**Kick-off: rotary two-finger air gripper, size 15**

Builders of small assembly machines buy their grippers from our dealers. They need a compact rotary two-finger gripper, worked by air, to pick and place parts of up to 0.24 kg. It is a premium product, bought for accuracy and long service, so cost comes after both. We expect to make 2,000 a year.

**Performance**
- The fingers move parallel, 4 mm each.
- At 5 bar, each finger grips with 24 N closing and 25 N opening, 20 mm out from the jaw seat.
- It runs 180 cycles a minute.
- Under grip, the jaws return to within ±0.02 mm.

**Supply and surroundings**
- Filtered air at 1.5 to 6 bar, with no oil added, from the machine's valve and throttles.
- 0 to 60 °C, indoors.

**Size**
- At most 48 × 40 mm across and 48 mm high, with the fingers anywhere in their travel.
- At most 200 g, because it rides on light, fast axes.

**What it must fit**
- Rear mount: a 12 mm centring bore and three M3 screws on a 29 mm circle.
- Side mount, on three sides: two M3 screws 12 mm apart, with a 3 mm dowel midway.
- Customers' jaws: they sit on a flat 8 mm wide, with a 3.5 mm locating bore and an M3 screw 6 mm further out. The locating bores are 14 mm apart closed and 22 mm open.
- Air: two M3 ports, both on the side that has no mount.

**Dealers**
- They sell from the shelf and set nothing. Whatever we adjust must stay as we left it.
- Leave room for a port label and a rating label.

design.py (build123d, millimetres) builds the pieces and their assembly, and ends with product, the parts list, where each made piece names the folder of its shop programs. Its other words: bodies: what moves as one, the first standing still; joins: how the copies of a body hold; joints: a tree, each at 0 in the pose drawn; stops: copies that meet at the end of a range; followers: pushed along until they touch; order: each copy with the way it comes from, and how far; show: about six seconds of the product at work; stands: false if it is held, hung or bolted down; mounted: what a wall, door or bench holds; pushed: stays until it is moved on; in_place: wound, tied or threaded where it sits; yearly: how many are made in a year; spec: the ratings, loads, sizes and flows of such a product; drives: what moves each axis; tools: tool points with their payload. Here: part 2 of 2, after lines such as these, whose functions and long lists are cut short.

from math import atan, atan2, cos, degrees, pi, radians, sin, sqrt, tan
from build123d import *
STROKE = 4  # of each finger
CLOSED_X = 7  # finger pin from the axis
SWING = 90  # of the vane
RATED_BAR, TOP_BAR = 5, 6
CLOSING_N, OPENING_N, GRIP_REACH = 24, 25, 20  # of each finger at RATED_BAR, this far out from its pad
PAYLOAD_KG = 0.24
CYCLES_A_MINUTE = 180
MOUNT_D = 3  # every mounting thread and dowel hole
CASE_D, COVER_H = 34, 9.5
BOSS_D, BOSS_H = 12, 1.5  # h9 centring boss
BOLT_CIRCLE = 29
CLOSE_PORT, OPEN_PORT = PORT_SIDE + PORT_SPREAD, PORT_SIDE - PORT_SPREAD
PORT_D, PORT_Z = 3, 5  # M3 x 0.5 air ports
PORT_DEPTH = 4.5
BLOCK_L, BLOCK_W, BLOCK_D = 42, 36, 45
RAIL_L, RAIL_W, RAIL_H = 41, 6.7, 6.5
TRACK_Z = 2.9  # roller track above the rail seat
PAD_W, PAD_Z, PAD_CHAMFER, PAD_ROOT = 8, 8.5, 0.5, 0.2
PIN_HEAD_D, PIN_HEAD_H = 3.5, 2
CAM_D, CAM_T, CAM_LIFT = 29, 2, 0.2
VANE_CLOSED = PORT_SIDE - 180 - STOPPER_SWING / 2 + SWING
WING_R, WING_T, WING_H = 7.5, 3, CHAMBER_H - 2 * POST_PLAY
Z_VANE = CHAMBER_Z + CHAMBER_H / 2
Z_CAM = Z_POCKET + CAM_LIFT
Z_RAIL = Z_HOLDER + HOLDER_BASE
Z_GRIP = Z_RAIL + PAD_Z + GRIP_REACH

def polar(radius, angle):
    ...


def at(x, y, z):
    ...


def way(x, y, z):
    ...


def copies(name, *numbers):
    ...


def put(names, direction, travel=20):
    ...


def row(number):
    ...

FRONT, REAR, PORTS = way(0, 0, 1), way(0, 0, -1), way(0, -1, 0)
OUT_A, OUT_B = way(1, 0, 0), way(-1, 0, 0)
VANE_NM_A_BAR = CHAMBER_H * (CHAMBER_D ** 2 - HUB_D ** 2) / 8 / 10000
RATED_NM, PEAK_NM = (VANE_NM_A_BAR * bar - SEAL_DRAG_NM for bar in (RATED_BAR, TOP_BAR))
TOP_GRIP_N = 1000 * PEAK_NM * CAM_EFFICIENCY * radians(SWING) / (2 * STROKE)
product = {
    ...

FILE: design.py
    "joints": [
        {"name": "vane", "type": "hinge", "on": "case", "moves": "rotor", "at": at(0, 0, Z_VANE), "axis": REAR, "range": [0, SWING]},
        {"name": "finger A", "type": "slide", "on": "case", "moves": "finger A", "at": at(CLOSED_X, 0, Z_RAIL + TRACK_Z), "axis": OUT_A, "range": [0, STROKE]},
        {"name": "finger B", "type": "slide", "on": "case", "moves": "finger B", "at": at(-CLOSED_X, 0, Z_RAIL + TRACK_Z), "axis": OUT_B, "range": [0, STROKE]},
        {"name": "cam roller A", "type": "hinge", "on": "finger A", "moves": "cam roller A", "at": at(CLOSED_X, 0, Z_CAM + CAM_T / 2), "axis": FRONT},
        {"name": "cam roller B", "type": "hinge", "on": "finger B", "moves": "cam roller B", "at": at(-CLOSED_X, 0, Z_CAM + CAM_T / 2), "axis": FRONT},
    ],
    "followers": [
        {"joint": "finger A", "between": ["Cam roller-1", "Cam-1"], "pushed": True},
        {"joint": "finger B", "between": ["Cam roller-2", "Cam-1"], "pushed": True},
    ],
    "stops": [
        {"joint": "vane", "at": 0, "between": ["Cam-1", "Stop screw-1"]},
        {"joint": "vane", "at": SWING, "between": ["Vane seal-1", "Stopper-1"]},
    ],
    # The air motor is made here: body and cover are its case, the shaft with its sealed vane is its rotor
    "drives": [{"joint": "vane", "by": ["Body-1", "Vane shaft-1"], "rated": round(RATED_NM, 2), "peak": round(PEAK_NM, 2),
                "speed": 2 * SWING * CYCLES_A_MINUTE / 60, "brake": False}],
    "tools": [{"on": "Finger-1", "at": at(CLOSED_X, 0, Z_GRIP), "payload_kg": PAYLOAD_KG}],
    "order": [
        {"put": ["Body-1"]},
        put("Dowel-1", FRONT),
        put(["Bearing outer ring-2", "Bearing inner ring-2"], REAR),
        put("Back-up ring-2", REAR),
        {"group": "rotor", "steps": [
            {"put": ["Vane shaft-1"]},
            put("Vane seal-1", way(*polar(1, VANE_CLOSED), 0)),  # it is moulded on
            put("Shaft O-ring-1", REAR),
            put("Shaft O-ring-2", FRONT),
        ]},
        put("@rotor", REAR, 30),
        put("Cam-1", FRONT),  # the shaft's rear end stands on an anvil, so that the press spares the bearing
        {"group": "joint bolt", "steps": [{"put": ["Joint bolt-1"]}, put("Joint washer-1", REAR)]},
        put("@joint bolt", FRONT),
        put(copies("Stopper", 1, 2), REAR),
        put("Stopper seal-1", REAR),  # the slot guides it, and its round corner leads it into the bore
        {"group": "cover", "steps": [
            {"put": ["Cover-1"]},
            put(["Bearing outer ring-1", "Bearing inner ring-1"], FRONT),
            put("Back-up ring-1", FRONT),
            put("Case O-ring-1", FRONT),
        ]},
        put("@cover", REAR),
        put(copies("Cover screw", 1, 2, 3), REAR),
        put("Guide holder-1", FRONT),
        # Each cam roller is slid on its pin's foot, where the grease keeps it, and goes down through the holder with its finger
        {"group": "finger A", "steps": [{"put": ["Finger-1"]}, put("Finger pin-1", REAR), put("End plate-1", OUT_B), put(copies("Plate screw", 1, 2), OUT_B),
                                        put("Cam roller-1", REAR)]},
        put("@finger A", FRONT),
        {"group": "finger B", "steps": [{"put": ["Finger-2"]}, put("Finger pin-2", REAR), put("End plate-3", OUT_A), put(copies("Plate screw", 5, 6), OUT_A),
                                        put("Cam roller-2", REAR)]},
        put("@finger B", FRONT),
        put(copies("Rail", 1, 2), OUT_A, RAIL_L + 5),
        put(copies("Rail screw", 1, 2, 3, 4), FRONT),
        # Each row is pushed in whole, ready crossed, from a square loading tube. The adjustable rail still lies 0.2 back, which gives the rollers 0.07 of play
        put(row(0) + row(1), OUT_A),
        put("End plate-2", OUT_A),
        put(copies("Plate screw", 3, 4), OUT_A),
        put(row(2) + row(3), OUT_B),
        put("End plate-4", OUT_B),
        put(copies("Plate screw", 7, 8), OUT_B),
        put(copies("Preload screw", 1, 2), PORTS),  # the screws of the rail that they push are only snug until now
        put("Stop screw-1", PORTS),
        {"put": ["Preload sealant-1", "Preload sealant-2", "Stop sealant-1"], "in_place": "poured"},
        put("Port label-1", PORTS),
        put("Rating label-1", way(0, 1, 0)),
    ],
    "show": [
        {"move": {"vane": SWING}, "seconds": 1.2},
        {"move": {"vane": SWING / 2}, "seconds": 0.8},
        {"move": {"vane": SWING / 2}, "seconds": 0.6},
        {"move": {"vane": SWING}, "seconds": 0.6},
        {"move": {"vane": 0}, "seconds": 1},
        {"move": {"vane": SWING}, "seconds": 0.8},
        {"move": {"vane": 0}, "seconds": 1},
    ],
    "stands": False,
    "mounted": ["Cover-1"],
    "spec": {
        "grams": 180,
        "size": [BLOCK_W, BOSS_H + Z_RAIL + PAD_Z + PIN_HEAD_H, BLOCK_L],
        "mates": [["Cover-1", f"PCD {BOLT_CIRCLE}"], ["Cover-1", f"M{PORT_D}"], ["Body-1", f"M{MOUNT_D}"], ["Finger-1", f"M{MOUNT_D}"]],
        "work": [{"drive": "vane", "by": "fluid", "out": name, "travel": STROKE, "newtons": max(CLOSING_N, OPENING_N), "rated": round(1000 * RATED_NM / 2)}
                 for name in ("finger A", "finger B")],  # each finger takes half of the vane's torque
        "loads": [{"in": "Cover-1", "bar": TOP_BAR}, {"joint": "vane", "newton_metres": round(VANE_NM_A_BAR * TOP_BAR, 2)},
                  {"on": "Finger-1", "newtons": round(TOP_GRIP_N), "way": OUT_A, "at": at(CLOSED_X, 0, Z_GRIP)}],
        "flows": [{"of": "air", "bar": TOP_BAR, "in": at(*polar(CASE_D / 2 - PORT_DEPTH / 2, port), PORT_Z), "out": at(0, WING_R, Z_VANE),
                   "open": {"vane": filled}, "shut": {"vane": SWING - filled}, "bore": 1}
                  for port, filled in ((OPEN_PORT, SWING), (CLOSE_PORT, 0))],  # each port fills the room behind the vane
    },
}
